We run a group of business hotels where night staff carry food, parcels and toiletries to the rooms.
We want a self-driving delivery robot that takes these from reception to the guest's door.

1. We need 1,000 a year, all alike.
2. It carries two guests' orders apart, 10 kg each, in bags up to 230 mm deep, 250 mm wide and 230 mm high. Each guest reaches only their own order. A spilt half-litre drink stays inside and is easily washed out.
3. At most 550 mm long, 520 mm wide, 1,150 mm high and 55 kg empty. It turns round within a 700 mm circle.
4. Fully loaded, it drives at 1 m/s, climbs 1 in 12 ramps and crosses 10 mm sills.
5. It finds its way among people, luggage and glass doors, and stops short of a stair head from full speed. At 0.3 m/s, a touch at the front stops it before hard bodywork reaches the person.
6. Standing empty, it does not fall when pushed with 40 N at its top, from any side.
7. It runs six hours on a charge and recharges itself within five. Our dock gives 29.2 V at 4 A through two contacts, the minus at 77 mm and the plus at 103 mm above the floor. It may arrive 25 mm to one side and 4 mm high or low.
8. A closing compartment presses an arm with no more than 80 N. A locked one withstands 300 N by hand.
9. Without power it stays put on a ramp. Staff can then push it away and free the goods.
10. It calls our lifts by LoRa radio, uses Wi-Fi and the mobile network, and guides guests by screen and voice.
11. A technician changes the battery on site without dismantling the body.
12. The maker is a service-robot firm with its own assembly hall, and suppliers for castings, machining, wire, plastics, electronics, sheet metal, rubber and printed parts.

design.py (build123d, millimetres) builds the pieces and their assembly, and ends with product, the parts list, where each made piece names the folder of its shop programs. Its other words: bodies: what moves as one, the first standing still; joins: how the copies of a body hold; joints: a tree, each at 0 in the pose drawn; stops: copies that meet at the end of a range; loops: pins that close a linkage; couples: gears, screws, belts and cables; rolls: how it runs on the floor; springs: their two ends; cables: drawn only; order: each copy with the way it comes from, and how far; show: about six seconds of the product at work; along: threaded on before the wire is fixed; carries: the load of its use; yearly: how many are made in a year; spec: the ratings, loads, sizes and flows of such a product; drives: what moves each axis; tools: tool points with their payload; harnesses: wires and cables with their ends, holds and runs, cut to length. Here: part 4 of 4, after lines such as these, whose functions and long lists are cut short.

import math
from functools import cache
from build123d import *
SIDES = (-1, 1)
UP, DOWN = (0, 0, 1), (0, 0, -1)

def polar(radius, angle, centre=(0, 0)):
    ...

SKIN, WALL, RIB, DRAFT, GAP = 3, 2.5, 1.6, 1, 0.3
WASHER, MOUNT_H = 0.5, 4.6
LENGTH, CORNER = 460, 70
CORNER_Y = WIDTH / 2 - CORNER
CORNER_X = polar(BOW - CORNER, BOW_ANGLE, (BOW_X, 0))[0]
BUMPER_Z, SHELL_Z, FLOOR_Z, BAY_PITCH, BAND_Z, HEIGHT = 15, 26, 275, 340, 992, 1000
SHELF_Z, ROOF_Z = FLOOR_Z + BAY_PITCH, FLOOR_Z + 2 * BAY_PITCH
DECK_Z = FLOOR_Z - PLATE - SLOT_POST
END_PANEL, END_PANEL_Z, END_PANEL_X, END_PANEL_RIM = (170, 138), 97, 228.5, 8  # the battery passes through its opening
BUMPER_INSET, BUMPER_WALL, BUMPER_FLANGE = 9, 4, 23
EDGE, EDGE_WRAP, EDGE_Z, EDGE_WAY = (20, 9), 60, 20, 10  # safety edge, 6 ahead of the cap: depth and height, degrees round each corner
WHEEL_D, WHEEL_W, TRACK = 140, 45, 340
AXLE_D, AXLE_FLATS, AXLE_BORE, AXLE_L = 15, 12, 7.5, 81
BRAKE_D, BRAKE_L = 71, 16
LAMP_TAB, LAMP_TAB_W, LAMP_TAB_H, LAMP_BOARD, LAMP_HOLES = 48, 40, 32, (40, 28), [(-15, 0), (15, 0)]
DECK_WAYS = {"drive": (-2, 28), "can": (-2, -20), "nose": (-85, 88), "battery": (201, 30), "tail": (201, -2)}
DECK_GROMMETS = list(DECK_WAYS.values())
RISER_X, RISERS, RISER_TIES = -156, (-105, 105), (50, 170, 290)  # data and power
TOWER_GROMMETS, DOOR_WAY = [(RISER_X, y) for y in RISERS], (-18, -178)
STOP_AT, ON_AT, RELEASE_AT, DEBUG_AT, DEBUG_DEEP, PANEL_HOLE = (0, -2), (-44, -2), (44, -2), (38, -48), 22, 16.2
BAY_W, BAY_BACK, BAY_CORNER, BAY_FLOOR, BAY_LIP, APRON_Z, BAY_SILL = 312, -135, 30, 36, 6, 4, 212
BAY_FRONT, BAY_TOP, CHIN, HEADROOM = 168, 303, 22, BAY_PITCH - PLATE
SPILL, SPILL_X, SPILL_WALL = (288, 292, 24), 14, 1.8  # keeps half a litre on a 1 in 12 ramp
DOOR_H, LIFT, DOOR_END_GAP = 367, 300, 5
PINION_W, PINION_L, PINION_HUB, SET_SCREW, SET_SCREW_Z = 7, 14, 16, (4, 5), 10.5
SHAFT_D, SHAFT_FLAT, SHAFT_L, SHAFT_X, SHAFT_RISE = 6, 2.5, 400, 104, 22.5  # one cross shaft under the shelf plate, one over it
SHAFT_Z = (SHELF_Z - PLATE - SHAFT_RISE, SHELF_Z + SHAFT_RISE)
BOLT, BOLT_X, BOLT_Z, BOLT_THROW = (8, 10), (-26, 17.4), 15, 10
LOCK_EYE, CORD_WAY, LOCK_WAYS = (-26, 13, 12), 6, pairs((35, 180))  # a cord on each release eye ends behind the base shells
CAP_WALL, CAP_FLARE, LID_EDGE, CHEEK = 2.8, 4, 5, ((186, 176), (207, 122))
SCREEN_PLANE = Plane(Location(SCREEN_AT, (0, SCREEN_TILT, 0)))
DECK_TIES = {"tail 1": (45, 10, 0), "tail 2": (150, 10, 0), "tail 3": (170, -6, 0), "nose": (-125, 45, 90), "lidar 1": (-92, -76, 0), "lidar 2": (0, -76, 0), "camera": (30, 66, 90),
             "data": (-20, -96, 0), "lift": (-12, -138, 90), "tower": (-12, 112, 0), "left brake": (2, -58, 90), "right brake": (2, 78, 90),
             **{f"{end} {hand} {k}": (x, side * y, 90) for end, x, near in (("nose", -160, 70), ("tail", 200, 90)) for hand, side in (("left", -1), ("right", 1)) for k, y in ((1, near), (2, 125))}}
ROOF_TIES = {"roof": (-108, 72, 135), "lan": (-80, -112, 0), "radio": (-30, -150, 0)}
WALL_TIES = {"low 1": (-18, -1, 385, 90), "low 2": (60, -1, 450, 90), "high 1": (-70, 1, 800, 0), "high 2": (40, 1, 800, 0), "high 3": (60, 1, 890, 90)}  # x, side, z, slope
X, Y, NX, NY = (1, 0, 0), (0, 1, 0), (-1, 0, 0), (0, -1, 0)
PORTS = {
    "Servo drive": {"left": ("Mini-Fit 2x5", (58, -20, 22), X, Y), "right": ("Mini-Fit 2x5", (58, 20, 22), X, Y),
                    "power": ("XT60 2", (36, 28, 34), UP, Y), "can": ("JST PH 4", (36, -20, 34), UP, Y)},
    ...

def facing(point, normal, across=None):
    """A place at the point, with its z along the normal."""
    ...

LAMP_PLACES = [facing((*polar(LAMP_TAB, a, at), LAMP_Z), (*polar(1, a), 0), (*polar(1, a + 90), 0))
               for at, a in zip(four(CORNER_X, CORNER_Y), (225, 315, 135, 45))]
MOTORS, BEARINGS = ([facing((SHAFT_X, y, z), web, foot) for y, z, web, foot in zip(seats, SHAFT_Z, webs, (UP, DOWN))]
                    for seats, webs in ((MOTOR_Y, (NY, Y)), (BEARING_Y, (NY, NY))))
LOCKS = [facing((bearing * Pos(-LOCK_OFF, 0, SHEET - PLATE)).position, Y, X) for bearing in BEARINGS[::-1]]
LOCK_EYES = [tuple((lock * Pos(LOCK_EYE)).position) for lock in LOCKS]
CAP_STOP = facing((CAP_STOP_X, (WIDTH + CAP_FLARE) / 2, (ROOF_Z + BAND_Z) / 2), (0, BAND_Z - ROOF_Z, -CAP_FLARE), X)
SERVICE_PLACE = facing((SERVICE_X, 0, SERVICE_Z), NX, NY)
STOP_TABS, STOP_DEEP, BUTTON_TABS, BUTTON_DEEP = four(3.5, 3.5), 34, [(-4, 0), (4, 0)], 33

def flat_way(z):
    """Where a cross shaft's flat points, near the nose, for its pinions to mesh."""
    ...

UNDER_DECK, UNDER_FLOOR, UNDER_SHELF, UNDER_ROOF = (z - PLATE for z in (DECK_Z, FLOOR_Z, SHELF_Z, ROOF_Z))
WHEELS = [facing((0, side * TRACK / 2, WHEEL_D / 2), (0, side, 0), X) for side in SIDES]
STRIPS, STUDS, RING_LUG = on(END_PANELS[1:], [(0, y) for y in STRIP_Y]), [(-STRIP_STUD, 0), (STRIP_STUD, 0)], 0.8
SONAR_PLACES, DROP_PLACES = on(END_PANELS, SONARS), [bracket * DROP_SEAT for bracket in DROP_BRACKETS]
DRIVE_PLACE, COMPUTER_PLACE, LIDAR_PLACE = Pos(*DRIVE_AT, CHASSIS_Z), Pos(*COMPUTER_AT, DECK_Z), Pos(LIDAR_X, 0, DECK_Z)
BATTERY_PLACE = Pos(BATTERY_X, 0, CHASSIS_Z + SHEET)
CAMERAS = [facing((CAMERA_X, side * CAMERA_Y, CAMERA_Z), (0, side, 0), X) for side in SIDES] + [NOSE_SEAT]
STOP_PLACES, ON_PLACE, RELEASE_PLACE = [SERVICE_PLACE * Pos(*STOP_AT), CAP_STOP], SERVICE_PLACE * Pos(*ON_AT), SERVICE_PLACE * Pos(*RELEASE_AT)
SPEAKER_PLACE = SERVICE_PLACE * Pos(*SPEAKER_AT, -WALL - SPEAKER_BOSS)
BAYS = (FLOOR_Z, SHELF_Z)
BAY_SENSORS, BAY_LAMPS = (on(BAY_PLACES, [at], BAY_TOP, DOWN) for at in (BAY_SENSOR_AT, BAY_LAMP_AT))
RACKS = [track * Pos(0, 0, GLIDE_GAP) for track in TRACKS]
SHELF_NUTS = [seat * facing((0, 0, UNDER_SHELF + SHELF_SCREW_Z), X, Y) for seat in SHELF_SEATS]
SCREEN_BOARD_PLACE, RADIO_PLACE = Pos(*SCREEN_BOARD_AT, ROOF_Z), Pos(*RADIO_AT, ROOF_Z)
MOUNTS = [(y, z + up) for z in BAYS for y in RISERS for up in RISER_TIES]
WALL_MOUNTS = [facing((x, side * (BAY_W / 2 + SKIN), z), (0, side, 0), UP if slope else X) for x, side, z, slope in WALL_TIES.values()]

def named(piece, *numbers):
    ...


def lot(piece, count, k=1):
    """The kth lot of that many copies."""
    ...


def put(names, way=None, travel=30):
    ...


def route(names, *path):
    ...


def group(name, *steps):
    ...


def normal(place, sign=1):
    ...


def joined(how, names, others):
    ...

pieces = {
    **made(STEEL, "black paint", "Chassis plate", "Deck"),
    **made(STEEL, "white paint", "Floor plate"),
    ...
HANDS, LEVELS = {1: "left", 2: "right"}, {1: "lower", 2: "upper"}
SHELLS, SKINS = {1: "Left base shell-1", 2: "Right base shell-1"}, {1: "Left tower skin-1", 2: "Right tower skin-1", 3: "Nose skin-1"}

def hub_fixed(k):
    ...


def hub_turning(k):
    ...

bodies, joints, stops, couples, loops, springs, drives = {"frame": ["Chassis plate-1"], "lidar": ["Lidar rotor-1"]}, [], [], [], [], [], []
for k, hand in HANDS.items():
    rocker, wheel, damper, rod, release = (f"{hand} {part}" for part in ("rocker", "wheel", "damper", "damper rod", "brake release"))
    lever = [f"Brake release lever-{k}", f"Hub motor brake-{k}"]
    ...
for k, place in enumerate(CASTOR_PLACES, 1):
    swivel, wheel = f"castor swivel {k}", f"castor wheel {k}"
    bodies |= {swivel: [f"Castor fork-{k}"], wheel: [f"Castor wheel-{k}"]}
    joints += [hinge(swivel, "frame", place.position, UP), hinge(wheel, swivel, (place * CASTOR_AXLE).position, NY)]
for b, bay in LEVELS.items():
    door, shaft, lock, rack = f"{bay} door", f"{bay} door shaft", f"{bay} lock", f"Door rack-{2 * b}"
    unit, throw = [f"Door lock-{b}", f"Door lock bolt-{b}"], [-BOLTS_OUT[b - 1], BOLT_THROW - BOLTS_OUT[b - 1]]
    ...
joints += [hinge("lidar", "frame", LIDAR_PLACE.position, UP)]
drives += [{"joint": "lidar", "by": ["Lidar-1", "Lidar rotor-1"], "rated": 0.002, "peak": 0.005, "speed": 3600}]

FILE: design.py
# Clinch nuts, studs and standoffs hold by metal that flows into their groove, not by an oversize
joins = [
    *joined("press", lot("Pivot bush", 4), named("Wheel carrier", 1, 1, 2, 2)),
    *joined("snap", lot("Pivot circlip", 4), named("Pivot pin", 1, 1, 2, 2)),
    *joined("press", lot("Bump stop", 2) + lot("Rebound stop", 2), lot("Deck post", 2) * 2),  # stretched on
    *joined("press", lot("Ultrasonic sensor", 4), named("Sonar panel", 1, 1) + named("Charge panel", 1, 1)),
    *joined("press", lot("Strip stud", 4), named("Charging strip", 1, 1, 2, 2)),
    *joined("press", lot("Standoff", 8), "Deck-1"),
    *joined("press", lot("Shell nut", 4), ["Wheel guard-1", "Camera bracket-1", "Wheel guard-2", "Camera bracket-2"]),
    *joined("press", lot("Slot roof insert", 4), "Slot roof-1"),  # melted in
    *joined("press", lot("Skin peg", 12), ["Floor plate-1"] * 6 + ["Shelf plate-1"] * 6),
    *joined("press", lot("Bay sensor", 2) + lot("Bay lamp", 2), lot("Bay ceiling", 2) * 2),
    *joined("press", lot("Deck nut", 8), "Deck-1"),
    *joined("press", lot("Floor nut", 5), "Floor plate-1"),
    *joined("press", lot("Shelf nut", 5) + lot("Ceiling nut", 4), "Shelf plate-1"),
    *joined("press", lot("Roof nut", 6) + lot("Service nut", 4) + lot("Ceiling nut", 4, 2), "Roof plate-1"),
    *joined("press", lot("Door bush", 2), lot("Lock bracket", 2)),
    *joined("press", lot("Cap insert", 8), "Cap lid-1"),  # melted in
    *joined("glue", lot("Door buffer", 8), ["Floor plate-1"] * 4 + ["Roof plate-1"] * 4),
    *joined("glue", lot("Lamp lens", 4), sorted([*SHELLS.values()] * 2)),
    *joined("glue", lot("Groove liner", 2), [*SHELLS.values()]),
    *joined("glue", lot("Bay wall", 2) * 2, lot("Bay floor", 2) + lot("Bay ceiling", 2)),
    *joined("glue", lot("Skin lug", 18), [SKINS[k] for k in (1, 1, 2, 2, 3, 3) * 3]),
    *joined("glue", lot("Seam strip", 4), [SKINS[k] for k in (1, 1, 2, 2)]),
    *joined("glue", ["Safety edge-1"], "Bumper-1"),
    *joined("glue", ["Cap lid-1", "Touchscreen-1"], "Screen gasket-1"),
    *joined("glue", lot("Tie mount", 17), named("Bay wall", *[1] * 6, *[2] * 6, 1, 1, 2, 2, 2)),
    *joined("glue", lot("Battery pad", 2), lot("Battery clamp", 2)),
    *joined("glue", lot("Tray foot", 8), sorted(lot("Spill tray", 2) * 4)),
    *joined("rests", lot("Spill tray", 2) + lot("Spill grid", 2), lot("Bay floor", 2) + lot("Spill tray", 2)),
]


def castor_steps(k):
    return [put([f"Castor {part}-{k}" for part in ("plate", "fork", "wheel")], DOWN, 110),
            *[route(lot("Castor screw", 2, 2 * k - n), (0, 0, -20), (0, side * 15, 0), (0, 0, -100)) for n, side in enumerate(SIDES)]]


def wheel_steps(k):
    """The rocker is built on the bench, and screwed on from below."""
    out, back = normal(WHEELS[k - 1]), normal(WHEELS[k - 1], -1)
    return [group(f"rocker {k}", put(f"Wheel carrier-{k}"), put(f"Pivot bush-{2 * k - 1}", NY), put(f"Pivot bush-{2 * k}", Y), put(f"Pivot pin-{k}", back, 80),
                  *[put(f"Pivot {part}-{n}", way, 20) for part in ("bracket", "circlip") for n, way in ((2 * k - 1, NY), (2 * k, Y))], put(lot("Pivot set screw", 2, k), UP),
                  put([*hub_fixed(k), *hub_turning(k), f"Brake release lever-{k}"], UP, 110), put(f"Axle clamp-{k}", UP, 80), put(lot("Clamp screw", 4, k), UP, 80),
                  put([f"Damper {part}-{k}" for part in ("body", "rod", "spring")], back), put(f"Damper screw-{2 * k - 1}", back),
                  put(f"Damper hanger-{k}", UP, 40), put(f"Damper screw-{2 * k}", back)),
            put(f"@rocker {k}", UP, 200), put(lot("Pivot screw", 4, k), DOWN, 50), put(f"Bump stop-{k}", UP, 100),
            group(f"guard {k}", put(f"Wheel guard-{k}"), put(f"Shell nut-{2 * k - 1}", back)), put(f"@guard {k}", out, 40)]


def drop_steps(k):
    seat = DROP_PLACES[k - 1]
    return [group(f"drop {k}", put(f"Drop bracket-{k}"), route(f"Drop sensor-{k}", normal(seat, -3), tuple(Plane(seat).y_dir * 30)), put(lot("Drop sensor screw", 2, k), normal(seat))),
            put(f"@drop {k}", DOWN, 50), put(lot("Sensor bracket screw", 2, k), UP)]


def camera_steps(k):
    out, back = normal(CAMERAS[k - 1]), normal(CAMERAS[k - 1], -1)
    return [put(f"Depth camera-{k}", out, 70), put(lot("Camera screw", 2, k), back)]


def small_board_steps(board, k, way):
    return [put(lot("Board washer", 2, k), way), put(board, way, 40), put(lot("Small board screw", 2, k), way, 40)]


def door_steps(b):
    """The door is built on the bench, and its glides are threaded into the uprights from above."""
    sides = [step for k in (2 * b - 1, 2 * b) for out, back in [(normal(RACKS[k - 1]), normal(RACKS[k - 1], -1))] for step in (
        group(f"rack {k}", put(f"Door rack-{k}"), put(f"Door magnet-{k}", out)), put(f"@rack {k}", back), put(lot("Door glide", 3, k), back), put(lot("Door screw", 3, k), out))]
    aside = {"aside": {"Door pinion-1": (0, PINION_W, 0), "Door pinion-2": (0, -PINION_W, 0)}} if b == 1 else {}
    return [group(f"door {b}", put(f"{LEVELS[b].title()} door-1"), *sides), put(f"@door {b}", UP, 700) | aside]


def motor_steps(b, way):
    return [put(f"Shaft bracket-{b}", way), put(lot("Shaft bracket screw", 2, b), way, 60),
            put([f"Door motor-{b}", f"Door motor shaft-{b}"], way, 60), put(lot("Motor screw", 4, b), normal(MOTORS[b - 1]))]


def bearing_steps(b, way, screws):
    return [put(f"@bearing {b}", way, 40), put(lot("Shaft bracket screw", 2, b + 2), screws, 60)]


def lock_steps(b):
    return [put([f"Door lock-{b}", f"Door lock bolt-{b}"], Y), put(lot("Lock screw", 4, b), Y)]


def bay_steps(b):
    mounts = put(named("Tie mount", 13, 14), NY) if b == 1 else put(named("Tie mount", 15, 16, 17), Y)
    return [put(f"Bay floor-{b}", UP, 700), put(lot("Bay screw", 5, b), UP, 50),
            group(f"tray {b}", put(f"Spill tray-{b}"), put(lot("Tray foot", 4, b), DOWN), put(f"Spill grid-{b}", UP)), put(f"@tray {b}", UP, 700),
            group(f"liner {b}", put(f"Bay wall-{b}"), put(f"Bay ceiling-{b}", UP), put([f"Bay sensor-{b}", f"Bay lamp-{b}"], DOWN), put(lot("Tie mount", 6, b), NX), mounts),
            put(f"@liner {b}", UP, 700)]


order = [
    put("Chassis plate-1"), put("Bumper-1", DOWN), put(lot("Bumper screw", 8), DOWN), put("Safety edge-1", NX, 60),
    put(lot("Deck post", 6) + lot("Beam post", 10), UP, 180), put(lot("Post screw", 16), DOWN, 50), put(lot("Rebound stop", 2), UP, 170),
    put("Servo drive-1", UP, 180), put(lot("Chassis screw", 4, 3), UP, 180),
    group("front castors", put("Castor beam-1"), *castor_steps(1), *castor_steps(3)), put("@front castors", UP, 200), put(lot("Beam screw", 4), UP, 100),
    *[step for k in (1, 2) for step in (group(f"clamp {k}", put(f"Battery clamp-{k}"), put(f"Battery pad-{k}", DOWN, 140)), put(f"@clamp {k}", UP, 150))],
    *wheel_steps(1), *wheel_steps(2), put(lot("Chassis screw", 8), UP, 180),
    *[step for k in HANDS for step in (group(f"rear castor {k}", put(f"Castor bracket-{k}"), *castor_steps(2 * k)), put(f"@rear castor {k}", UP, 200))],
    put(lot("Beam screw", 10)[4:], UP, 100),
    group("battery", put("Battery tray-1"), put("Battery-1", UP)), put("@battery", X, 230), put(lot("Battery screw", 2), UP, 180),
    group("sonar panel", put("Sonar panel-1"), put(lot("Ultrasonic sensor", 2), NX)), put("@sonar panel", NX, 40), put(lot("Panel screw", 4), NX, 40),
    *[group(f"strip {k}", put(f"Charging strip-{k}"), put(lot("Strip stud", 2, k), X)) for k in (1, 2)],
    group("charge panel", put("Charge panel-1"), put(lot("Ultrasonic sensor", 2, 2), X), put("@strip 1", X), put("@strip 2", X), put(lot("Strip nut", 4), NX),
          put(lot("Strip nut", 2, 3), NX)),
    put("@charge panel", X, 40), put(lot("Panel screw", 4, 2), X, 40),
    *[group(f"camera {k}", put(f"Camera bracket-{k}"), put(f"Shell nut-{2 * k}", normal(CAMERAS[k - 1], -1)), *camera_steps(k)) for k in HANDS],
    group("deck", put("Deck-1"), put(lot("Standoff", 8) + lot("Deck nut", 8), DOWN, 50), put(lot("Base grommet", len(DECK_GROMMETS)), UP),
          *[step for k in range(1, 5) for step in drop_steps(k)],
          put(["Lidar-1", "Lidar rotor-1"], UP), put(lot("Lidar screw", 4), DOWN, 50), put("Slot floor-1", UP, 60), put(lot("Slot floor screw", 4), DOWN, 50),
          put(lot("Slot post", 4), UP, 60), put(lot("Tower screw", 4), DOWN, 50),
          *[step for k, place in enumerate(LAMP_PLACES, 1) for step in small_board_steps(f"Lamp board-{k}", k, normal(place))]),
    put("@deck", UP, 60), put(lot("Deck screw", 6) + lot("Hanger screw", 4), UP, 100),
    put("@camera 1", UP, 100), put("@camera 2", UP, 100), put("Computer-1", UP, 100), put(lot("Bracket screw", 8), UP, 100),
    put(["Controller board-1", "Power board-1"], UP, 100), put(lot("Board screw", 8), UP, 100),
    group("slot roof", put("Slot roof-1"), put(lot("Slot roof insert", 4), UP), put(lot("Slot roof spacer", 4), UP)),
    *[group(f"bearing {b}", put(f"Lock bracket-{b}"), put(f"Door bush-{b}", NY)) for b in LEVELS],
    group("lower shaft", put("Cross shaft-1"), put("Door pinion-1", NY, 50), put("Door pinion-2", Y, 50)),
    group("shelf", put("Shelf plate-1"), put(lot("Shelf nut", 5), DOWN), put(lot("Skin peg", 6, 2) + lot("Ceiling nut", 4) + named("Tower grommet", 1, 2, 5, 6), UP),
          *motor_steps(1, DOWN), route("@lower shaft", (0, 30, 0), (0, 0, -100)), *bearing_steps(1, Y, DOWN), *lock_steps(2)),
    group("camera 3", put("Nose camera bracket-1"), *camera_steps(3)),
    group("roof", put("Roof plate-1"), put(lot("Roof nut", 6) + lot("Door buffer", 4, 2), DOWN), put(lot("Ceiling nut", 4, 2) + lot("Tower grommet", 2, 2), UP), put(lot("Service nut", 4), X),
          *small_board_steps("Door sensor board-2", 6, DOWN), put("@camera 3", NX, 80), put(lot("Sensor bracket screw", 2, 5), NX, 60)),
    group("tower", put("Floor plate-1"), put(lot("Floor nut", 5), DOWN), put(lot("Skin peg", 6) + lot("Door buffer", 4), UP), *small_board_steps("Door sensor board-1", 5, UP),
          put(lot("Base grommet", len(DECK_GROMMETS) + 3)[-3:], UP),
          put(lot("Upright", 4), UP), put(lot("Upright screw", 4), DOWN), put("@slot roof", DOWN), put(lot("Slot roof screw", 4), UP), put(lot("Slot nut", 4), UP, 350),
          *bay_steps(1),
          put("@shelf", UP, 460), *[put(f"Shelf screw-{k}", normal(place)) for k, place in enumerate(SHELF_NUTS, 1)], put(lot("Ceiling screw", 4), DOWN, 50),
          *motor_steps(2, UP), *bearing_steps(2, UP, UP), put("Cross shaft-2", NY, 420), put(lot("Door jamb", 2), UP, 700),
          *door_steps(1), *door_steps(2), *lock_steps(1), put("Door pinion-3", NY), put("Door pinion-4", Y),
          *[put(lot("Set screw", 2, b), flat_way(z), 12) for b, z in zip(LEVELS, SHAFT_Z)],
          *bay_steps(2),
          put("@roof", UP, 400), put(lot("Upright screw", 4, 2), UP, 50), put(lot("Ceiling screw", 4, 2), DOWN, 50),
          put(["Screen computer-1", "Radio module-1"], UP), put(lot("Roof screw", 6), UP, 40)),
    put("@tower", UP, 60), *[route(lot("Tower screw", 2, k), (0, 0, 20), (0, side * 60, 0)) for k, side in enumerate(SIDES, 3)],
    *[step for k, way in ((1, NY), (2, Y)) for step in (
        group(f"shell {k}", put(SHELLS[k]), put([*lot("Lamp lens", 2, k), f"Groove liner-{k}"], (0, -way[1], 0), 220)),
        put(f"@shell {k}", way, 230), put(lot("Shell screw", 2, k), way, 40), put(lot("Seam screw", 3, k)[::2], NX), put(f"Seam screw-{3 * k - 1}", X))],
    *[group(f"skin {k}", put(SKINS[k]), put([lug for row in (0, 3, 6) for lug in lot("Skin lug", 2, k + row)] + lot("Seam strip", 2, k) * (k < 3), way, 80))
      for k, way in ((1, (1, 1, 0)), (2, (1, -1, 0)), (3, X))],
    route("@skin 1", (0, 0, 9), (0, -100, 0)), route("@skin 2", (0, 0, 9), (0, 100, 0)), route("@skin 3", (0, 0, 9), (-60, 0, 0)),
    put(lot("Skin screw", 6), UP, 40),
    group("service panel", put("Service panel-1"), put(["Emergency stop button-1", "Emergency stop head-1"], NX, 70), put(["Push button-1", "Release key switch-1", "Debug port-1"], NX, 70),
          put(lot("Panel nut", 4), X, 40), put("Speaker-1", X, 40), put(lot("Speaker screw", 4), X, 40)),
    put("@service panel", NX, 80), put(lot("Service screw", 4), NX, 70),
    group("band", put("Cap band-1"), put(["Emergency stop button-2", "Emergency stop head-2"], normal(CAP_STOP), 50), put("Panel nut-5", normal(CAP_STOP, -1), 40)),
    group("cap", put("Cap lid-1"), put(lot("Cap insert", 8), DOWN), put(lot("Cap spacer", 8), DOWN), put("Screen gasket-1", UP), put("Touchscreen-1", normal(SCREEN_PLANE.location)),
          put("@band", DOWN, 50), put(lot("Band screw", 4), DOWN)),
    put("@cap", UP, 50), put(lot("Cap screw", 4), DOWN, 50),
]


# ---------------------------------------------------------------- wiring

def plug(board, ref, **more):
    return {"board": board, "ref": ref, **more}


def port(copy, place, name, **more):
    kind, mouth, out, row = PORTS[copy.rpartition("-")[0]][name]
    socket = Plane(place * facing(mouth, out, row))
    return {"on": copy, "by": kind, "at": tuple(socket.origin), "out": tuple(socket.z_dir), "row": tuple(socket.x_dir), **more}


def lead(copy, at, out):
    return {"on": copy, "by": "lead", "at": tuple(at), "out": out}


def inline(pair, mate, way):
    """One half of a plug between two sub-assemblies."""
    kind, at, out, row, step = INLINE[pair]
    return {pair: {"by": kind, "at": at, "out": tuple(way * v for v in out), "row": row, "mates": f"{mate}.{pair}", "after": step}}


def tabs(copy, seat, points, depth):
    place = seat * Pos(0, 0, -depth)
    return {"on": copy, "by": "solder", "at": tuple(place.position), "out": normal(seat, -1), "pins": {str(k): tuple((place * Pos(*p)).position) for k, p in enumerate(points, 1)}}


def ties(plate, bridges, z, *names):
    return {name: {"tie": plate, "at": (*bridges[name][:2], z), "along": (*polar(1, bridges[name][2]), 0)} for name in names}


def over_deck(d, *names):
    return ties("Deck-1", DECK_TIES, DECK_Z + d / 2, *names)


def under_deck(d, *names):
    return ties("Deck-1", DECK_TIES, UNDER_DECK - d / 2, *names)


def riser_ties(y, d, *numbers, **more):
    mounts = [(k, z) for k, (row, z) in enumerate(MOUNTS, 1) if row == y]
    return {f"riser {n}": {"tie": f"Tie mount-{k}", "at": (BAY_BACK - SKIN - MOUNT_H - d / 2, y, z), "along": UP, **more} for n, (k, z) in enumerate(mounts, 1) if n in numbers}


def wall_ties(d, *names):
    mounts = {name: (k, Plane(place)) for k, (name, place) in enumerate(zip(WALL_TIES, WALL_MOUNTS), len(MOUNTS) + 1) if name in names}
    return {name: {"tie": f"Tie mount-{k}", "at": tuple(seat.offset(MOUNT_H + d / 2).origin), "along": tuple(seat.x_dir)} for name, (k, seat) in mounts.items()}


def taped(copy, at, along):
    return {"by": "tape", "on": copy, "at": at, "along": along}


def down(way):
    return [(*DECK_WAYS[way], DECK_Z + 10), (*DECK_WAYS[way], UNDER_DECK - 8)]


def rise(y, z):
    return [(RISER_X, y, z - 8), (RISER_X, y, z + 8)]


def past_shelf(b):
    return [(*LOCK_WAYS[b - 1], UNDER_SHELF - 10), (*LOCK_WAYS[b - 1], SHELF_Z + 10)]


def wires(start, first, end, size, amps, *nets, to=1):
    """One wire for each net and colour, pin after pin."""
    return [[net, f"{start}.{first + k}", f"{end}.{to + k}", f"{size} {colour}", amps] for k, (net, colour) in enumerate(nets)]


def feeding(onward, pair, start):
    """The wires that bring a board's pins to the same pins of an inline pair."""
    return [[net.partition(">")[0], pin.replace(pair, start), pin, *rest] for net, pin, _, *rest in onward]


def cable(kind, d, start, end, amps):
    return {"kind": kind, "d": d, "from": start, "to": end, "amps": amps}


def covered(cover, *runs):
    return [{"via": run, "cover": cover} for run in runs]


def harness(name, after, ends, runs, **more):
    return {"name": name, "after": after, "ends": ends, "runs": runs, **more}


MAIN, SUPPLY = "Controller board-1", "Power board-1"
BASE_WIRED, TOWER_WIRED, TOWER_ON = "Board screw-1", "Roof screw-1", "Tower screw-5"
LEFT, RIGHT = RISERS
PAIR_Z = FLOOR_Z + sum(RISER_TIES[:2]) / 2  # the base's leads end above the floor plate, where a hand reaches them
INLINE = {  # plug, place, way out, way along the pins, step at which it is mated
    "door 1": ("DF11 18", (DOOR_WAY[0], -172, FLOOR_Z + 55), DOWN, X, TOWER_ON),
    "door 2": ("DF11 18", (-150, RIGHT + 11, PAIR_Z), DOWN, Y, TOWER_ON), "head": ("DF11 10", (-150, RIGHT - 11, PAIR_Z), DOWN, Y, TOWER_ON),
    "lan pair": ("RJ45", (-150, LEFT - 9, PAIR_Z), DOWN, Y, TOWER_ON), "usb pair": ("USB-C", (-150, LEFT + 9, PAIR_Z), DOWN, X, TOWER_ON),
    "panel": ("JST SM 10", (-160, 20, 745), Y, UP, "@service panel"), "cap": ("JST SM 4", (-10, 125, ROOF_Z + 6), NX, Y, "@cap"),
    "dock": ("XT30 2", (203, -20, 138), UP, X, BASE_WIRED)}
GROUND, TWELVE, FIVE, LOGIC = ("GND", "black"), ("+12V", "yellow"), ("+5V", "red"), ("+3V3", "orange")
CAN, RS485, LAMP = (("CANH", "yellow"), ("CANL", "green"), GROUND), (("RS485_A", "white"), ("RS485_B", "blue")), (("LAMP_12V>+12V", "yellow"), ("LAMP", "brown"))


def riser(y):
    """Between the ties, the slack is led away from the bay's wall."""
    heights = [z for row, z in MOUNTS if row == y]
    bows = {k: [121, (RISER_X, y, (heights[k - 2] + heights[k - 1]) / 2), f"riser {k}"] for k in (3, 5, 6)}
    return ["riser 2", *bows[3], 105, *rise(y, SHELF_Z), "riser 4", *bows[5], *bows[6]]


def computer(name):
    return port("Computer-1", COMPUTER_PLACE, name)


def screen_computer(name):
    return port("Screen computer-1", SCREEN_BOARD_PLACE, name)


def servo_drive(name, **more):
    return port("Servo drive-1", DRIVE_PLACE, name, **more)


def camera(k, **more):
    return port(f"Depth camera-{k}", CAMERAS[k - 1], "usb", **more)


def corner_ends(sonars, corners):
    return {**{f"{hand} sonar": port(f"Ultrasonic sensor-{k}", SONAR_PLACES[k - 1], "bus") for hand, k in zip(HANDS.values(), sonars)},
            **{f"{hand} drop": port(f"Drop sensor-{k}", DROP_PLACES[k - 1], "out", keyed="label") for hand, k in zip(HANDS.values(), corners)},
            **{f"{hand} lamp": plug(f"Lamp board-{k}", "J1") for hand, k in zip(HANDS.values(), corners)}}


def under_lamp(end, hand):
    x, y = polar(LAMP_TAB - 4, 45, (CORNER_X, CORNER_Y))
    return (end * x, -y if hand == "left" else y, DECK_Z - LAMP_TAB_H - 14)


def bay_ends(b):
    return {"motor": port(f"Door motor-{b}", MOTORS[b - 1], "leads"), "halls": plug(f"Door sensor board-{b}", "J1"), "lock": port(f"Door lock-{b}", LOCKS[b - 1], "coil"),
            "goods": port(f"Bay sensor-{b}", BAY_SENSORS[b - 1], "bus", after=f"@liner {b}"), "lamp": port(f"Bay lamp-{b}", BAY_LAMPS[b - 1], "feed", after=f"@liner {b}")}


def ceiling_tapes(b):
    side, z = SIDES[b - 1], BAYS[b - 1] + BAY_TOP + WALL + 1.6
    return {name: taped(f"Bay ceiling-{b}", (x, side * y, z), along) | {"after": f"@liner {b}"}
            for name, x, y, along in (("ceiling 1", 60, 140, Y), ("ceiling 2", 60, 35, Y), ("ceiling 3", SHAFT_X, 0, X))}


def bay_wires(b):
    door = f"door {b}"
    return (wires(door, 1, "motor", "AWG26", 0.4, (f"M{b}+", "red"), (f"M{b}-", "white"), LOGIC, GROUND, (f"ENC_A{b}", "green"), (f"ENC_B{b}", "blue"))
            + wires(door, 7, "halls", "AWG26", 0.01, LOGIC, GROUND, (f"UPPER{b}>UPPER", "violet"), (f"LOWER{b}>LOWER", "grey"))
            + wires(door, 11, "goods", "AWG26", 0.06, FIVE, GROUND, *RS485) + wires(door, 15, "lamp", "AWG26", 0.05, *LAMP)
            + wires(door, 17, "lock", "AWG26", 0.35, ("LOCK_12V", "yellow"), (f"LOCK{b}", "grey")))


def corner_wires(corners):
    return [wire for (k, hand), corner in zip(HANDS.items(), corners) for wire in
            wires("main", 4 * k - 3, f"{hand} sonar", "AWG26", 0.02, FIVE, GROUND, *RS485) + wires("main", 2 * k + 7, f"{hand} lamp", "AWG26", 0.05, *LAMP)
            + wires("main", 3 * k + 10, f"{hand} drop", "AWG26", 0.02, FIVE, GROUND, (f"DROP{corner}", "green"))]


CEILING_RUNS = [["ceiling 1", 107, "ceiling 2", 65, "ceiling 3", 50, "goods"], ["ceiling 2", 65, "lamp"]]
SPEAKER_WIRES = (("SPEAKER+", "orange"), ("SPEAKER-", "grey"))
STOP_FEED, COIL_LINK, STOP, STOP_LINK = ("STOP_FEED", "red"), ("COIL_LINK", "violet"), ("STOP", "white"), ("STOP_LINK", "grey")
SWITCHED = (("OFF", "green"), GROUND, STOP_FEED, ("RELEASE", "blue"))
NOSE_STOP_NETS, CAP_STOP_NETS = (STOP_FEED, COIL_LINK, STOP, STOP_LINK), (COIL_LINK, ("COIL", "brown"), STOP_LINK, GROUND)
BUTTON_WIRES = (wires("panel", 1, "stop", "AWG26", 0.05, *NOSE_STOP_NETS) + wires("panel", 5, "on", "AWG26", 0.01, *SWITCHED[:2]) + wires("panel", 7, "free", "AWG26", 0.9, *SWITCHED[2:]))
HEAD_WIRES = feeding(BUTTON_WIRES[0:4:2] + BUTTON_WIRES[4:], "panel", "head") + wires("head", 1, "cap", "AWG26", 0.05, *CAP_STOP_NETS)[1::2]
STOP_LINKS = wires("panel", 2, "cap", "AWG26", 0.05, COIL_LINK) + wires("panel", 4, "cap", "AWG26", 0.05, STOP_LINK, to=3)

# Rails
#   VBAT       battery, 25.6 V, fused at 15 A; the dock charges it at 29.2 V 4 A through the strips, a fuse and a diode (Battery, Dock, Strips)
#   VDRIVE     VBAT behind the stop relay, precharged and sensed, 12 A: the servo drive (Drive power)
#   BRAKE_24V  VDRIVE through a 1.5 A fuse and a switch, or VBAT through a 1.5 A fuse and the release key switch while it is held, 0.9 A: lifts the brakes (Left brake, Right brake)
#   +12V_PC    LM2596 on the power board, 1.6 A: computer, and from it the lidar and the three cameras (Computer power)
#   +12V       LM2596 on the power board, 1.9 A: screen computer (Tower), controller, doors and, through 0.5 A fuses, locks and lamps (Link)
#   +5V        AP63205 on the controller, 0.4 A: sonars, drop and bay sensors; +3V3, AMS1117, 0.1 A: logic, door encoders and Hall switches
# Drivers and inputs
#   hub motors and their encoders: servo drive, 8.5 A a phase at rated torque, 17 A for seconds (Left wheel, Right wheel); commanded over CAN (Drive CAN, Computer CAN)
#   door motors, encoders and end switches: DRV8871 bridges, 0.8 A, and inputs of the controller (Lower bay, Tower)
#   door locks: a low-side switch beside each bridge, 0.35 A while that bridge is awake, one door at a time (Lower bay, Tower)
#   lidar: computer (Lidar); cameras: computer (Left camera, Right camera, Data)
#   sonars, bay sensors and the battery's gauge: RS485; drop sensors, safety edge and lamps: inputs and lamp switch of the controller (Nose, Tail, Lower bay, Tower)
#   two stop buttons in series (Panel, Cap stop): one channel goes to the drive's quick-stop input and the processor, and leaves the doors a second to back off;
#   the other drops the stop relay once the drive has braked, and with it the brakes; power button and brake release key switch, which is fed ahead of the stops (Panel)
harnesses = [
    *[harness(f"{hand.title()} wheel", "Chassis screw-1",
              {"motor": lead(f"Hub motor axle-{k}", (WHEELS[k - 1] * Pos(0, 0, -AXLE_L)).position, normal(WHEELS[k - 1], -1)), "drive": servo_drive(hand, keyed="label")},
              [["motor", 105, "drive"]],
              cables=[{"kind": "10x0.14 flex robot cable", "d": 7, "from": "motor", "to": "drive", "cores": [  # the motor's own lead, 3 x 1.3 and 7 x 0.14
                  [f"{net}{k}", str(pin), str(pin), colour, 8.5 if pin < 4 else 0.05] for pin, (net, colour) in enumerate((
                      ("U", "yellow 1.3 mm2"), ("V", "green 1.3 mm2"), ("W", "blue 1.3 mm2"), ("HUB_5V", "red"), ("HUB_0V", "black"),
                      ("HALL_U", "orange"), ("HALL_V", "brown"), ("HALL_W", "violet"), ("HUB_A", "white"), ("HUB_B", "grey")), 1)]}])
      for k, hand in HANDS.items()],
    *[harness(f"{hand.title()} brake", BASE_WIRED,
              {"coil": lead(f"Hub motor brake-{k}", (0, side * (TRACK - WHEEL_W - BRAKE_L) / 2, (WHEEL_D + BRAKE_D) / 2), UP), "power": plug(SUPPLY, f"J{7 + k}", keyed="alike, on one rail")},
              covered("twisted", ["coil", loop, f"{hand} brake", 315 - loop, *down(way)[::-1], "power"]), holds=under_deck(2.8, f"{hand} brake"),
              wires=wires("power", 1, "coil", "AWG24 flex", 0.45, ("BRAKE_24V", "red"), GROUND))
      for (k, hand), side, way, loop in zip(HANDS.items(), SIDES, ("can", "drive"), (130, 115))],
    harness("Battery", BASE_WIRED, {"pack": port("Battery-1", BATTERY_PLACE, "power", after="Battery screw-1"), "power": plug(SUPPLY, "J1")},
            [["power", 160, *down("battery"), "pack"]], wires=wires("power", 1, "pack", "AWG14 silicone", 13, GROUND, ("BAT+", "red"))),
    harness("Dock", BASE_WIRED, {"power": plug(SUPPLY, "J2"), **inline("dock", "Strips", 1)}, [["power", 150, *down("tail"), "dock"]],
            wires=wires("power", 1, "dock", "AWG18", 4, GROUND, ("CHARGE", "red"))),
    harness("Strips", "Strip nut-1",
            {**inline("dock", "Dock", -1), **{pole: {"on": f"Strip stud-{2 * k}", "by": "ring M4", "at": tuple((STRIPS[k - 1] * Pos(*STUDS[1], -WALL - 2.2)).position), "out": NY, "row": NX}
                                          for k, pole in ((1, "minus"), (2, "plus"))}},
            [["dock", 105, (200, -30, 85), (214, -20, 80), "plus"], ["dock", 115, (204, -44, 85), (212, -22, 73), "minus"]],
            wires=wires("dock", 1, "minus", "AWG18", 4, GROUND) + wires("dock", 2, "plus", "AWG18", 4, ("CHARGE", "red"))),
    harness("Drive power", BASE_WIRED, {"power": plug(SUPPLY, "J3"), "drive": servo_drive("power", after="Chassis screw-1")},
            [["power", 260, *down("drive"), "drive"]], wires=wires("power", 1, "drive", "AWG14 silicone", 12, GROUND, ("VDRIVE", "red"))),
    harness("Drive CAN", BASE_WIRED, {"main": plug(MAIN, "J2"), "drive": servo_drive("can", after="Chassis screw-1")},
            covered("twisted", ["main", 200, *down("can"), "drive"]), wires=wires("main", 1, "drive", "AWG26", 0.05, *CAN, ("QUICK_STOP", "red"))),
    harness("Computer CAN", BASE_WIRED, {"main": plug(MAIN, "J3"), "computer": computer("can")},
            covered("twisted", ["main", 115, "computer"]), wires=wires("main", 1, "computer", "AWG26", 0.05, *CAN)),
    harness("Computer power", BASE_WIRED, {"power": plug(SUPPLY, "J7"), "computer": computer("power")},
            covered("twisted", ["power", 175, (130, 60, 228), "computer"]), wires=wires("power", 1, "computer", "AWG20", 1.6, ("+12V_PC", "yellow"), GROUND)),
    harness("Link", BASE_WIRED, {"power": plug(SUPPLY, "J4"), "main": plug(MAIN, "J1")}, covered("braid", ["power", 130, "main"]),
            wires=wires("power", 1, "main", "AWG22", 1.2, TWELVE, GROUND, GROUND)
            + wires("power", 4, "main", "AWG26", 0.03, ("RELAY", "brown"), ("STOP", "red"), ("FREE", "blue"), ("VSENSE", "white"), ("DOCK", "green"),
                    ("DSENSE", "grey"), ("PRECHARGE", "orange"), ("BRAKE", "violet"), to=4)),
    harness("Nose", BASE_WIRED, {"main": plug(MAIN, "J4"), **corner_ends((2, 1), (1, 3)), "edge": lead("Safety edge-1", (BUMPER_INSET - LENGTH / 2, 0, EDGE_Z + 1), X)},
            covered("braid", ["main", 140, *down("nose"), "nose"], ["nose", 130, "nose left 1"], ["nose", 90, (-142, 22, 180), "nose right 1"])
            + covered("twisted", ["nose", 170, (-170, 0, 165), "panel", 85, (-212, 0, 40), "edge"])
            + [run for hand in HANDS.values() for run in (
                [f"nose {hand} 1", 57, f"nose {hand} 2", 95, under_lamp(-1, hand), f"{hand} lamp"], *covered("twisted", [f"nose {hand} 1", 110, f"{hand} sonar"], [f"nose {hand} 1", 50, f"{hand} drop"]))],
            holds=under_deck(6.4, "nose") | under_deck(4.6, "nose left 1", "nose right 1") | under_deck(2.2, "nose left 2", "nose right 2")
            | {"panel": taped("Sonar panel-1", (WALL + 1.1 - END_PANEL_X, 0, END_PANEL_Z), DOWN)},
            wires=corner_wires((1, 3)) + wires("main", 19, "edge", "AWG26", 0.01, ("BUMP", "violet"), GROUND)),
    harness("Tail", BASE_WIRED, {"main": plug(MAIN, "J5"), **corner_ends((3, 4), (2, 4)), "gauge": port("Battery-1", BATTERY_PLACE, "data", keyed="label")},
            covered("braid", ["main", 90, "tail 1", 110, "tail 2", 115, *down("tail"), "tail 3"],
                    *[["tail 3", 125 + 5 * side, (152, side * 25, 180), (170, side * 62, 180), f"tail {hand} 1"] for hand, side in zip(HANDS.values(), SIDES)])
            + covered("twisted", ["tail 2", 155, *down("tail"), (188, -26, 160), "gauge"])
            + [run for hand in HANDS.values() for run in (
                [f"tail {hand} 1", 37, f"tail {hand} 2", 90, under_lamp(1, hand), f"{hand} lamp"], *covered("twisted", [f"tail {hand} 1", 125, f"{hand} sonar"], ["tail 3", 84, f"{hand} drop"]))],
            holds=over_deck(6.6, "tail 1", "tail 2") | under_deck(6, "tail 3") | under_deck(3.8, "tail left 1", "tail right 1") | under_deck(2.2, "tail left 2", "tail right 2"),
            wires=corner_wires((2, 4)) + wires("main", 19, "gauge", "AWG26", 0.01, *RS485, GROUND)),
    harness("Lidar", BASE_WIRED, {"lidar": port("Lidar-1", LIDAR_PLACE, "data", after="Lidar screw-1"), "computer": computer("lidar")},
            covered("braid", ["lidar", 110, (-122, -25, 193), (-120, -62, 193), "lidar 1", 95, "lidar 2", 75, "computer"]), holds=over_deck(3.8, "lidar 1", "lidar 2"),
            wires=wires("computer", 1, "lidar", "AWG26", 0.4, ("LIDAR_5V", "red"), GROUND, ("LIDAR_TX", "white"), ("LIDAR_RX", "green"), ("LIDAR_PWM", "blue"))),
    harness("Left camera", BASE_WIRED, {"computer": computer("left camera"), "camera": camera(1)}, [["computer", 80, "camera"]],
            cables=[cable("USB cable", 3.5, "computer", "camera", 0.3)]),
    harness("Right camera", BASE_WIRED, {"computer": computer("right camera"), "eye": camera(2)}, [["computer", 105, "camera", 130, "eye"]],
            holds=over_deck(3.6, "camera"), cables=[cable("USB cable", 3.5, "computer", "eye", 0.3)]),
    harness("Lower bay feed", BASE_WIRED, {"main": plug(MAIN, "J6", keyed="label"), **inline("door 1", "Lower bay", 1)},
            covered("braid", ["main", 180, (-75, -70, 235), (-25, -95, 215), "lift", 160, (*DOOR_WAY, FLOOR_Z - 12), (*DOOR_WAY, FLOOR_Z + 8), "door 1"]),
            holds=over_deck(5.8, "lift"), wires=feeding(bay_wires(1), "door 1", "main")),
    harness("Lower bay", "Set screw-3", {**inline("door 1", "Lower bay feed", -1), **bay_ends(1)},
            [["door 1", 52, "low 1", 115, "low 2", 90, "motor"], ["low 1", 100, "wall", 90, "halls"], ["low 2", 165, (60, -170, 570), "ceiling 1"],
             ["low 2", 110, "lock wall", 130, *past_shelf(1), "lock"], *CEILING_RUNS],
            holds=wall_ties(4.8, "low 1") | wall_ties(4.2, "low 2") | ceiling_tapes(1)
            | {name: taped("Bay wall-1", (x, -BAY_W / 2 - SKIN - 1.2, z), along) for name, x, z, along in (("wall", 40, 325, X), ("lock wall", LOCK_WAYS[0][0], 555, UP))}, wires=bay_wires(1)),
    harness("Tower feed", BASE_WIRED, {"main": plug(MAIN, "J7", keyed="label"), "buttons": plug(SUPPLY, "J5"), "power": plug(SUPPLY, "J6"), **inline("door 2", "Tower", 1), **inline("head", "Tower", 1)},
            [["buttons", 85, "tower"], ["power", 135, "tower"], ["main", 100, (-108, 70, 245), "foot"], ["riser 1", 60, "door 2"], ["riser 1", 60, "head"]]
            + covered("braid", ["tower", 140, (-85, 108, 244), "foot", 105, *rise(RIGHT, FLOOR_Z), "riser 1"]),
            holds=over_deck(5.6, "tower") | riser_ties(RIGHT, 7.6, 1, after=TOWER_ON) | {"foot": {"at": (-125, RIGHT, 246), "along": NX}},
            wires=feeding(bay_wires(2), "door 2", "main") + feeding(HEAD_WIRES, "head", "buttons") + wires("power", 1, "head", "AWG22", 0.8, TWELVE, GROUND, to=9)),
    harness("Tower", TOWER_WIRED,
            {**inline("door 2", "Tower feed", -1), **inline("head", "Tower feed", -1), **inline("panel", "Panel", 1), **inline("cap", "Cap stop", 1),
             **bay_ends(2), "screen": screen_computer("power"), "sound": screen_computer("speaker")},
            [["door 2", 60, "riser 2"], ["head", 60, "riser 2"], ["roof", 55, "screen"], ["roof", 45, "sound"], ["riser 4", 180, (-185, 105, 745), "panel"],
             ["roof", 125, (-90, 62, ROOF_Z + 20), (-60, 75, ROOF_Z + 12), "cap"], ["high 2", 145, "wall", 145, *past_shelf(2)[::-1], "lock"],
             ["riser 5", 140, (-140, 150, 812), "high 1", 113, "high 2", 125, "motor"], ["high 2", 110, "high 3", 85, "halls"], ["high 3", 70, (60, 162, 928), "ceiling 1"], *CEILING_RUNS]
            + covered("braid", [*riser(RIGHT), 125, *rise(RIGHT, ROOF_Z), "roof"]),
            holds=riser_ties(RIGHT, 7.6, 2, 3, 4, 5, 6) | ties("Roof plate-1", ROOF_TIES, ROOF_Z + 2.2, "roof") | wall_ties(4.8, "high 1", "high 2") | wall_ties(3.8, "high 3") | ceiling_tapes(2)
            | {"wall": taped("Bay wall-2", (LOCK_WAYS[1][0] + 15, BAY_W / 2 + SKIN + 1.2, 690), DOWN)},
            wires=bay_wires(2) + HEAD_WIRES + STOP_LINKS + wires("head", 9, "screen", "AWG22", 0.8, TWELVE, GROUND) + wires("sound", 1, "panel", "AWG26", 0.8, *SPEAKER_WIRES, to=9)),

    harness("Panel", "Speaker screw-1",  # soldered on the bench
            {**inline("panel", "Tower", -1), "stop": tabs("Emergency stop button-1", STOP_PLACES[0], STOP_TABS, STOP_DEEP), "speaker": lead("Speaker-1", (SPEAKER_PLACE * Pos(14, 0, -14)).position, NY),
             "on": tabs("Push button-1", ON_PLACE, BUTTON_TABS, BUTTON_DEEP), "free": tabs("Release key switch-1", RELEASE_PLACE, BUTTON_TABS, BUTTON_DEEP)},
            [["panel", 55, "fork"], ["fork", 100, "on"], ["fork", 75, "stop"], ["fork", 85, "free"], ["fork", 40, "speaker"]], holds={"fork": {"at": (-150, -12, 785), "along": UP}},
            wires=BUTTON_WIRES + wires("panel", 9, "speaker", "AWG26", 0.8, *SPEAKER_WIRES)),
    harness("Cap stop", "Band screw-1",  # soldered on the bench
            {**inline("cap", "Tower", -1), "stop": tabs("Emergency stop button-2", CAP_STOP, STOP_TABS, STOP_DEEP)},
            [["cap", 120, (50, 140, ROOF_Z + 6), (5, 165, ROOF_Z + 25), "lid", 125, (90, 155, ROOF_Z + 24), "stop"]],
            holds={"lid": taped("Cap lid-1", (20, 180, HEIGHT - CAP_WALL - 1.5), X)}, wires=wires("cap", 1, "stop", "AWG26", 0.05, *CAP_STOP_NETS)),
    harness("Data feed", BASE_WIRED, {"net": computer("lan"), "usb": computer("nose camera"), **inline("lan pair", "Data", 1), **inline("usb pair", "Data", 1)},
            [["net", 100, "data"], ["usb", 95, "data"], ["data", 230, (-100, LEFT, 241), *rise(LEFT, FLOOR_Z), "riser 1"], ["riser 1", 41, "lan pair"], ["riser 1", 43, "usb pair"]],
            holds=over_deck(7.4, "data") | riser_ties(LEFT, 7.4, 1, after=TOWER_ON),
            cables=[cable("Cat6 slim", 3.8, "net", "lan pair", 0.05), cable("USB cable", 3.5, "usb", "usb pair", 0.3)]),
    harness("Data", TOWER_WIRED, {**inline("lan pair", "Data feed", -1), **inline("usb pair", "Data feed", -1), "screen": screen_computer("lan"), "camera": camera(3)},
            [["lan pair", 41, "riser 2"], ["usb pair", 43, "riser 2"], ["riser 6", 140, (-150, -50, 940), "camera"],
             [*riser(LEFT), 145, *rise(LEFT, ROOF_Z), "lan", 125, (-38, -72, ROOF_Z + 10), "screen"]],
            holds=riser_ties(LEFT, 7.4, 2, 3, 4, 5, 6) | ties("Roof plate-1", ROOF_TIES, ROOF_Z + 2, "lan"),
            cables=[cable("Cat6 slim", 3.8, "lan pair", "screen", 0.05), cable("USB cable", 3.5, "usb pair", "camera", 0.3)]),
    harness("Debug", TOWER_WIRED, {"port": port("Debug port-1", SERVICE_PLACE * Pos(*DEBUG_AT), "usb", exit=DOWN), "screen": screen_computer("debug")},
            [["port", 210, (-158, -62, 755), (-156, -84, 840), "wall", 165, *rise(LEFT, ROOF_Z), "screen"]],
            holds={"wall": taped("Bay wall-2", (BAY_BACK - SKIN - 1.5, -86, 895), UP)}, cables=[cable("USB cable", 3, "port", "screen", 0.1)]),
    harness("Radio", TOWER_WIRED, {"screen": screen_computer("radio"), "module": port("Radio module-1", RADIO_PLACE, "data")},
            covered("twisted", ["screen", 150, "radio", 55, "module"]), holds=ties("Roof plate-1", ROOF_TIES, ROOF_Z + 1.3, "radio"),
            wires=wires("screen", 1, "module", "AWG26", 0.2, ("RADIO_5V", "red"), ("RADIO_TX", "white"), ("RADIO_RX", "green"), GROUND)),
    harness("Screen", TOWER_WIRED, {"computer": screen_computer("screen"), "screen": port("Touchscreen-1", SCREEN_PLANE.location, "video")},
            [["computer", 380, (60, 0, ROOF_Z + 3), (175, 0, ROOF_Z + 3), (200, 0, ROOF_Z + 20), (175, 0, ROOF_Z + 38), "screen"]],  # the loop lets the cap be lifted 280
            cables=[cable("FFC 20-way 0.5 pitch", 0.3, "computer", "screen", 0.3)]),
]
product = {
    "name": "Hotel room delivery robot",
    "yearly": 1000,
    "pieces": pieces, "bodies": bodies, "joins": joins, "joints": joints, "stops": stops, "couples": couples, "loops": loops, "springs": springs, "drives": drives,
    "rolls": {"along": NX, "wheels": [[f"{hand} wheel", f"Tyre-{k}"] for k, hand in HANDS.items()] + [[f"castor wheel {k}", f"Castor wheel-{k}"] for k in range(1, 5)]},
    "tools": [{"on": f"Bay floor-{b}", "at": (SPILL_X, 0, z + BAY_FLOOR), "payload_kg": 10} for b, z in enumerate(BAYS, 1)],
    "carries": [{"on": [f"Bay floor-{b}"], "newtons": 100} for b in LEVELS],
    "harnesses": harnesses,
    "cables": [{"d": 1.5, "finish": "red cord", "through": [["frame", (x, y, z), DOWN], ["frame", (x, y, UNDER_FLOOR), DOWN], ["frame", (x, y, UNDER_FLOOR - 60), DOWN]]} for x, y, z in LOCK_EYES],  # release cords
    "order": order,
    "show": [
        {"light": True, "seconds": 0.3},
        {"move": {"upper door": LIFT}, "seconds": 3},
        {"move": {"upper lock": BOLT_THROW}, "seconds": 0.2},
        {"move": {"roll": 500, "lidar": 1800}, "seconds": 1.5},
        {"move": {"roll": 0, "lidar": 3600}, "seconds": 1.5},
        {"move": {"lower lock": -BOLT_THROW}, "seconds": 0.2},
        {"move": {"lower door": LIFT}, "seconds": 3},
    ],
    "spec": {"size": [476, 455, 1020], "grams": 48000, "volts": 25.6, "watts": 55, "run_hours": 6},
}
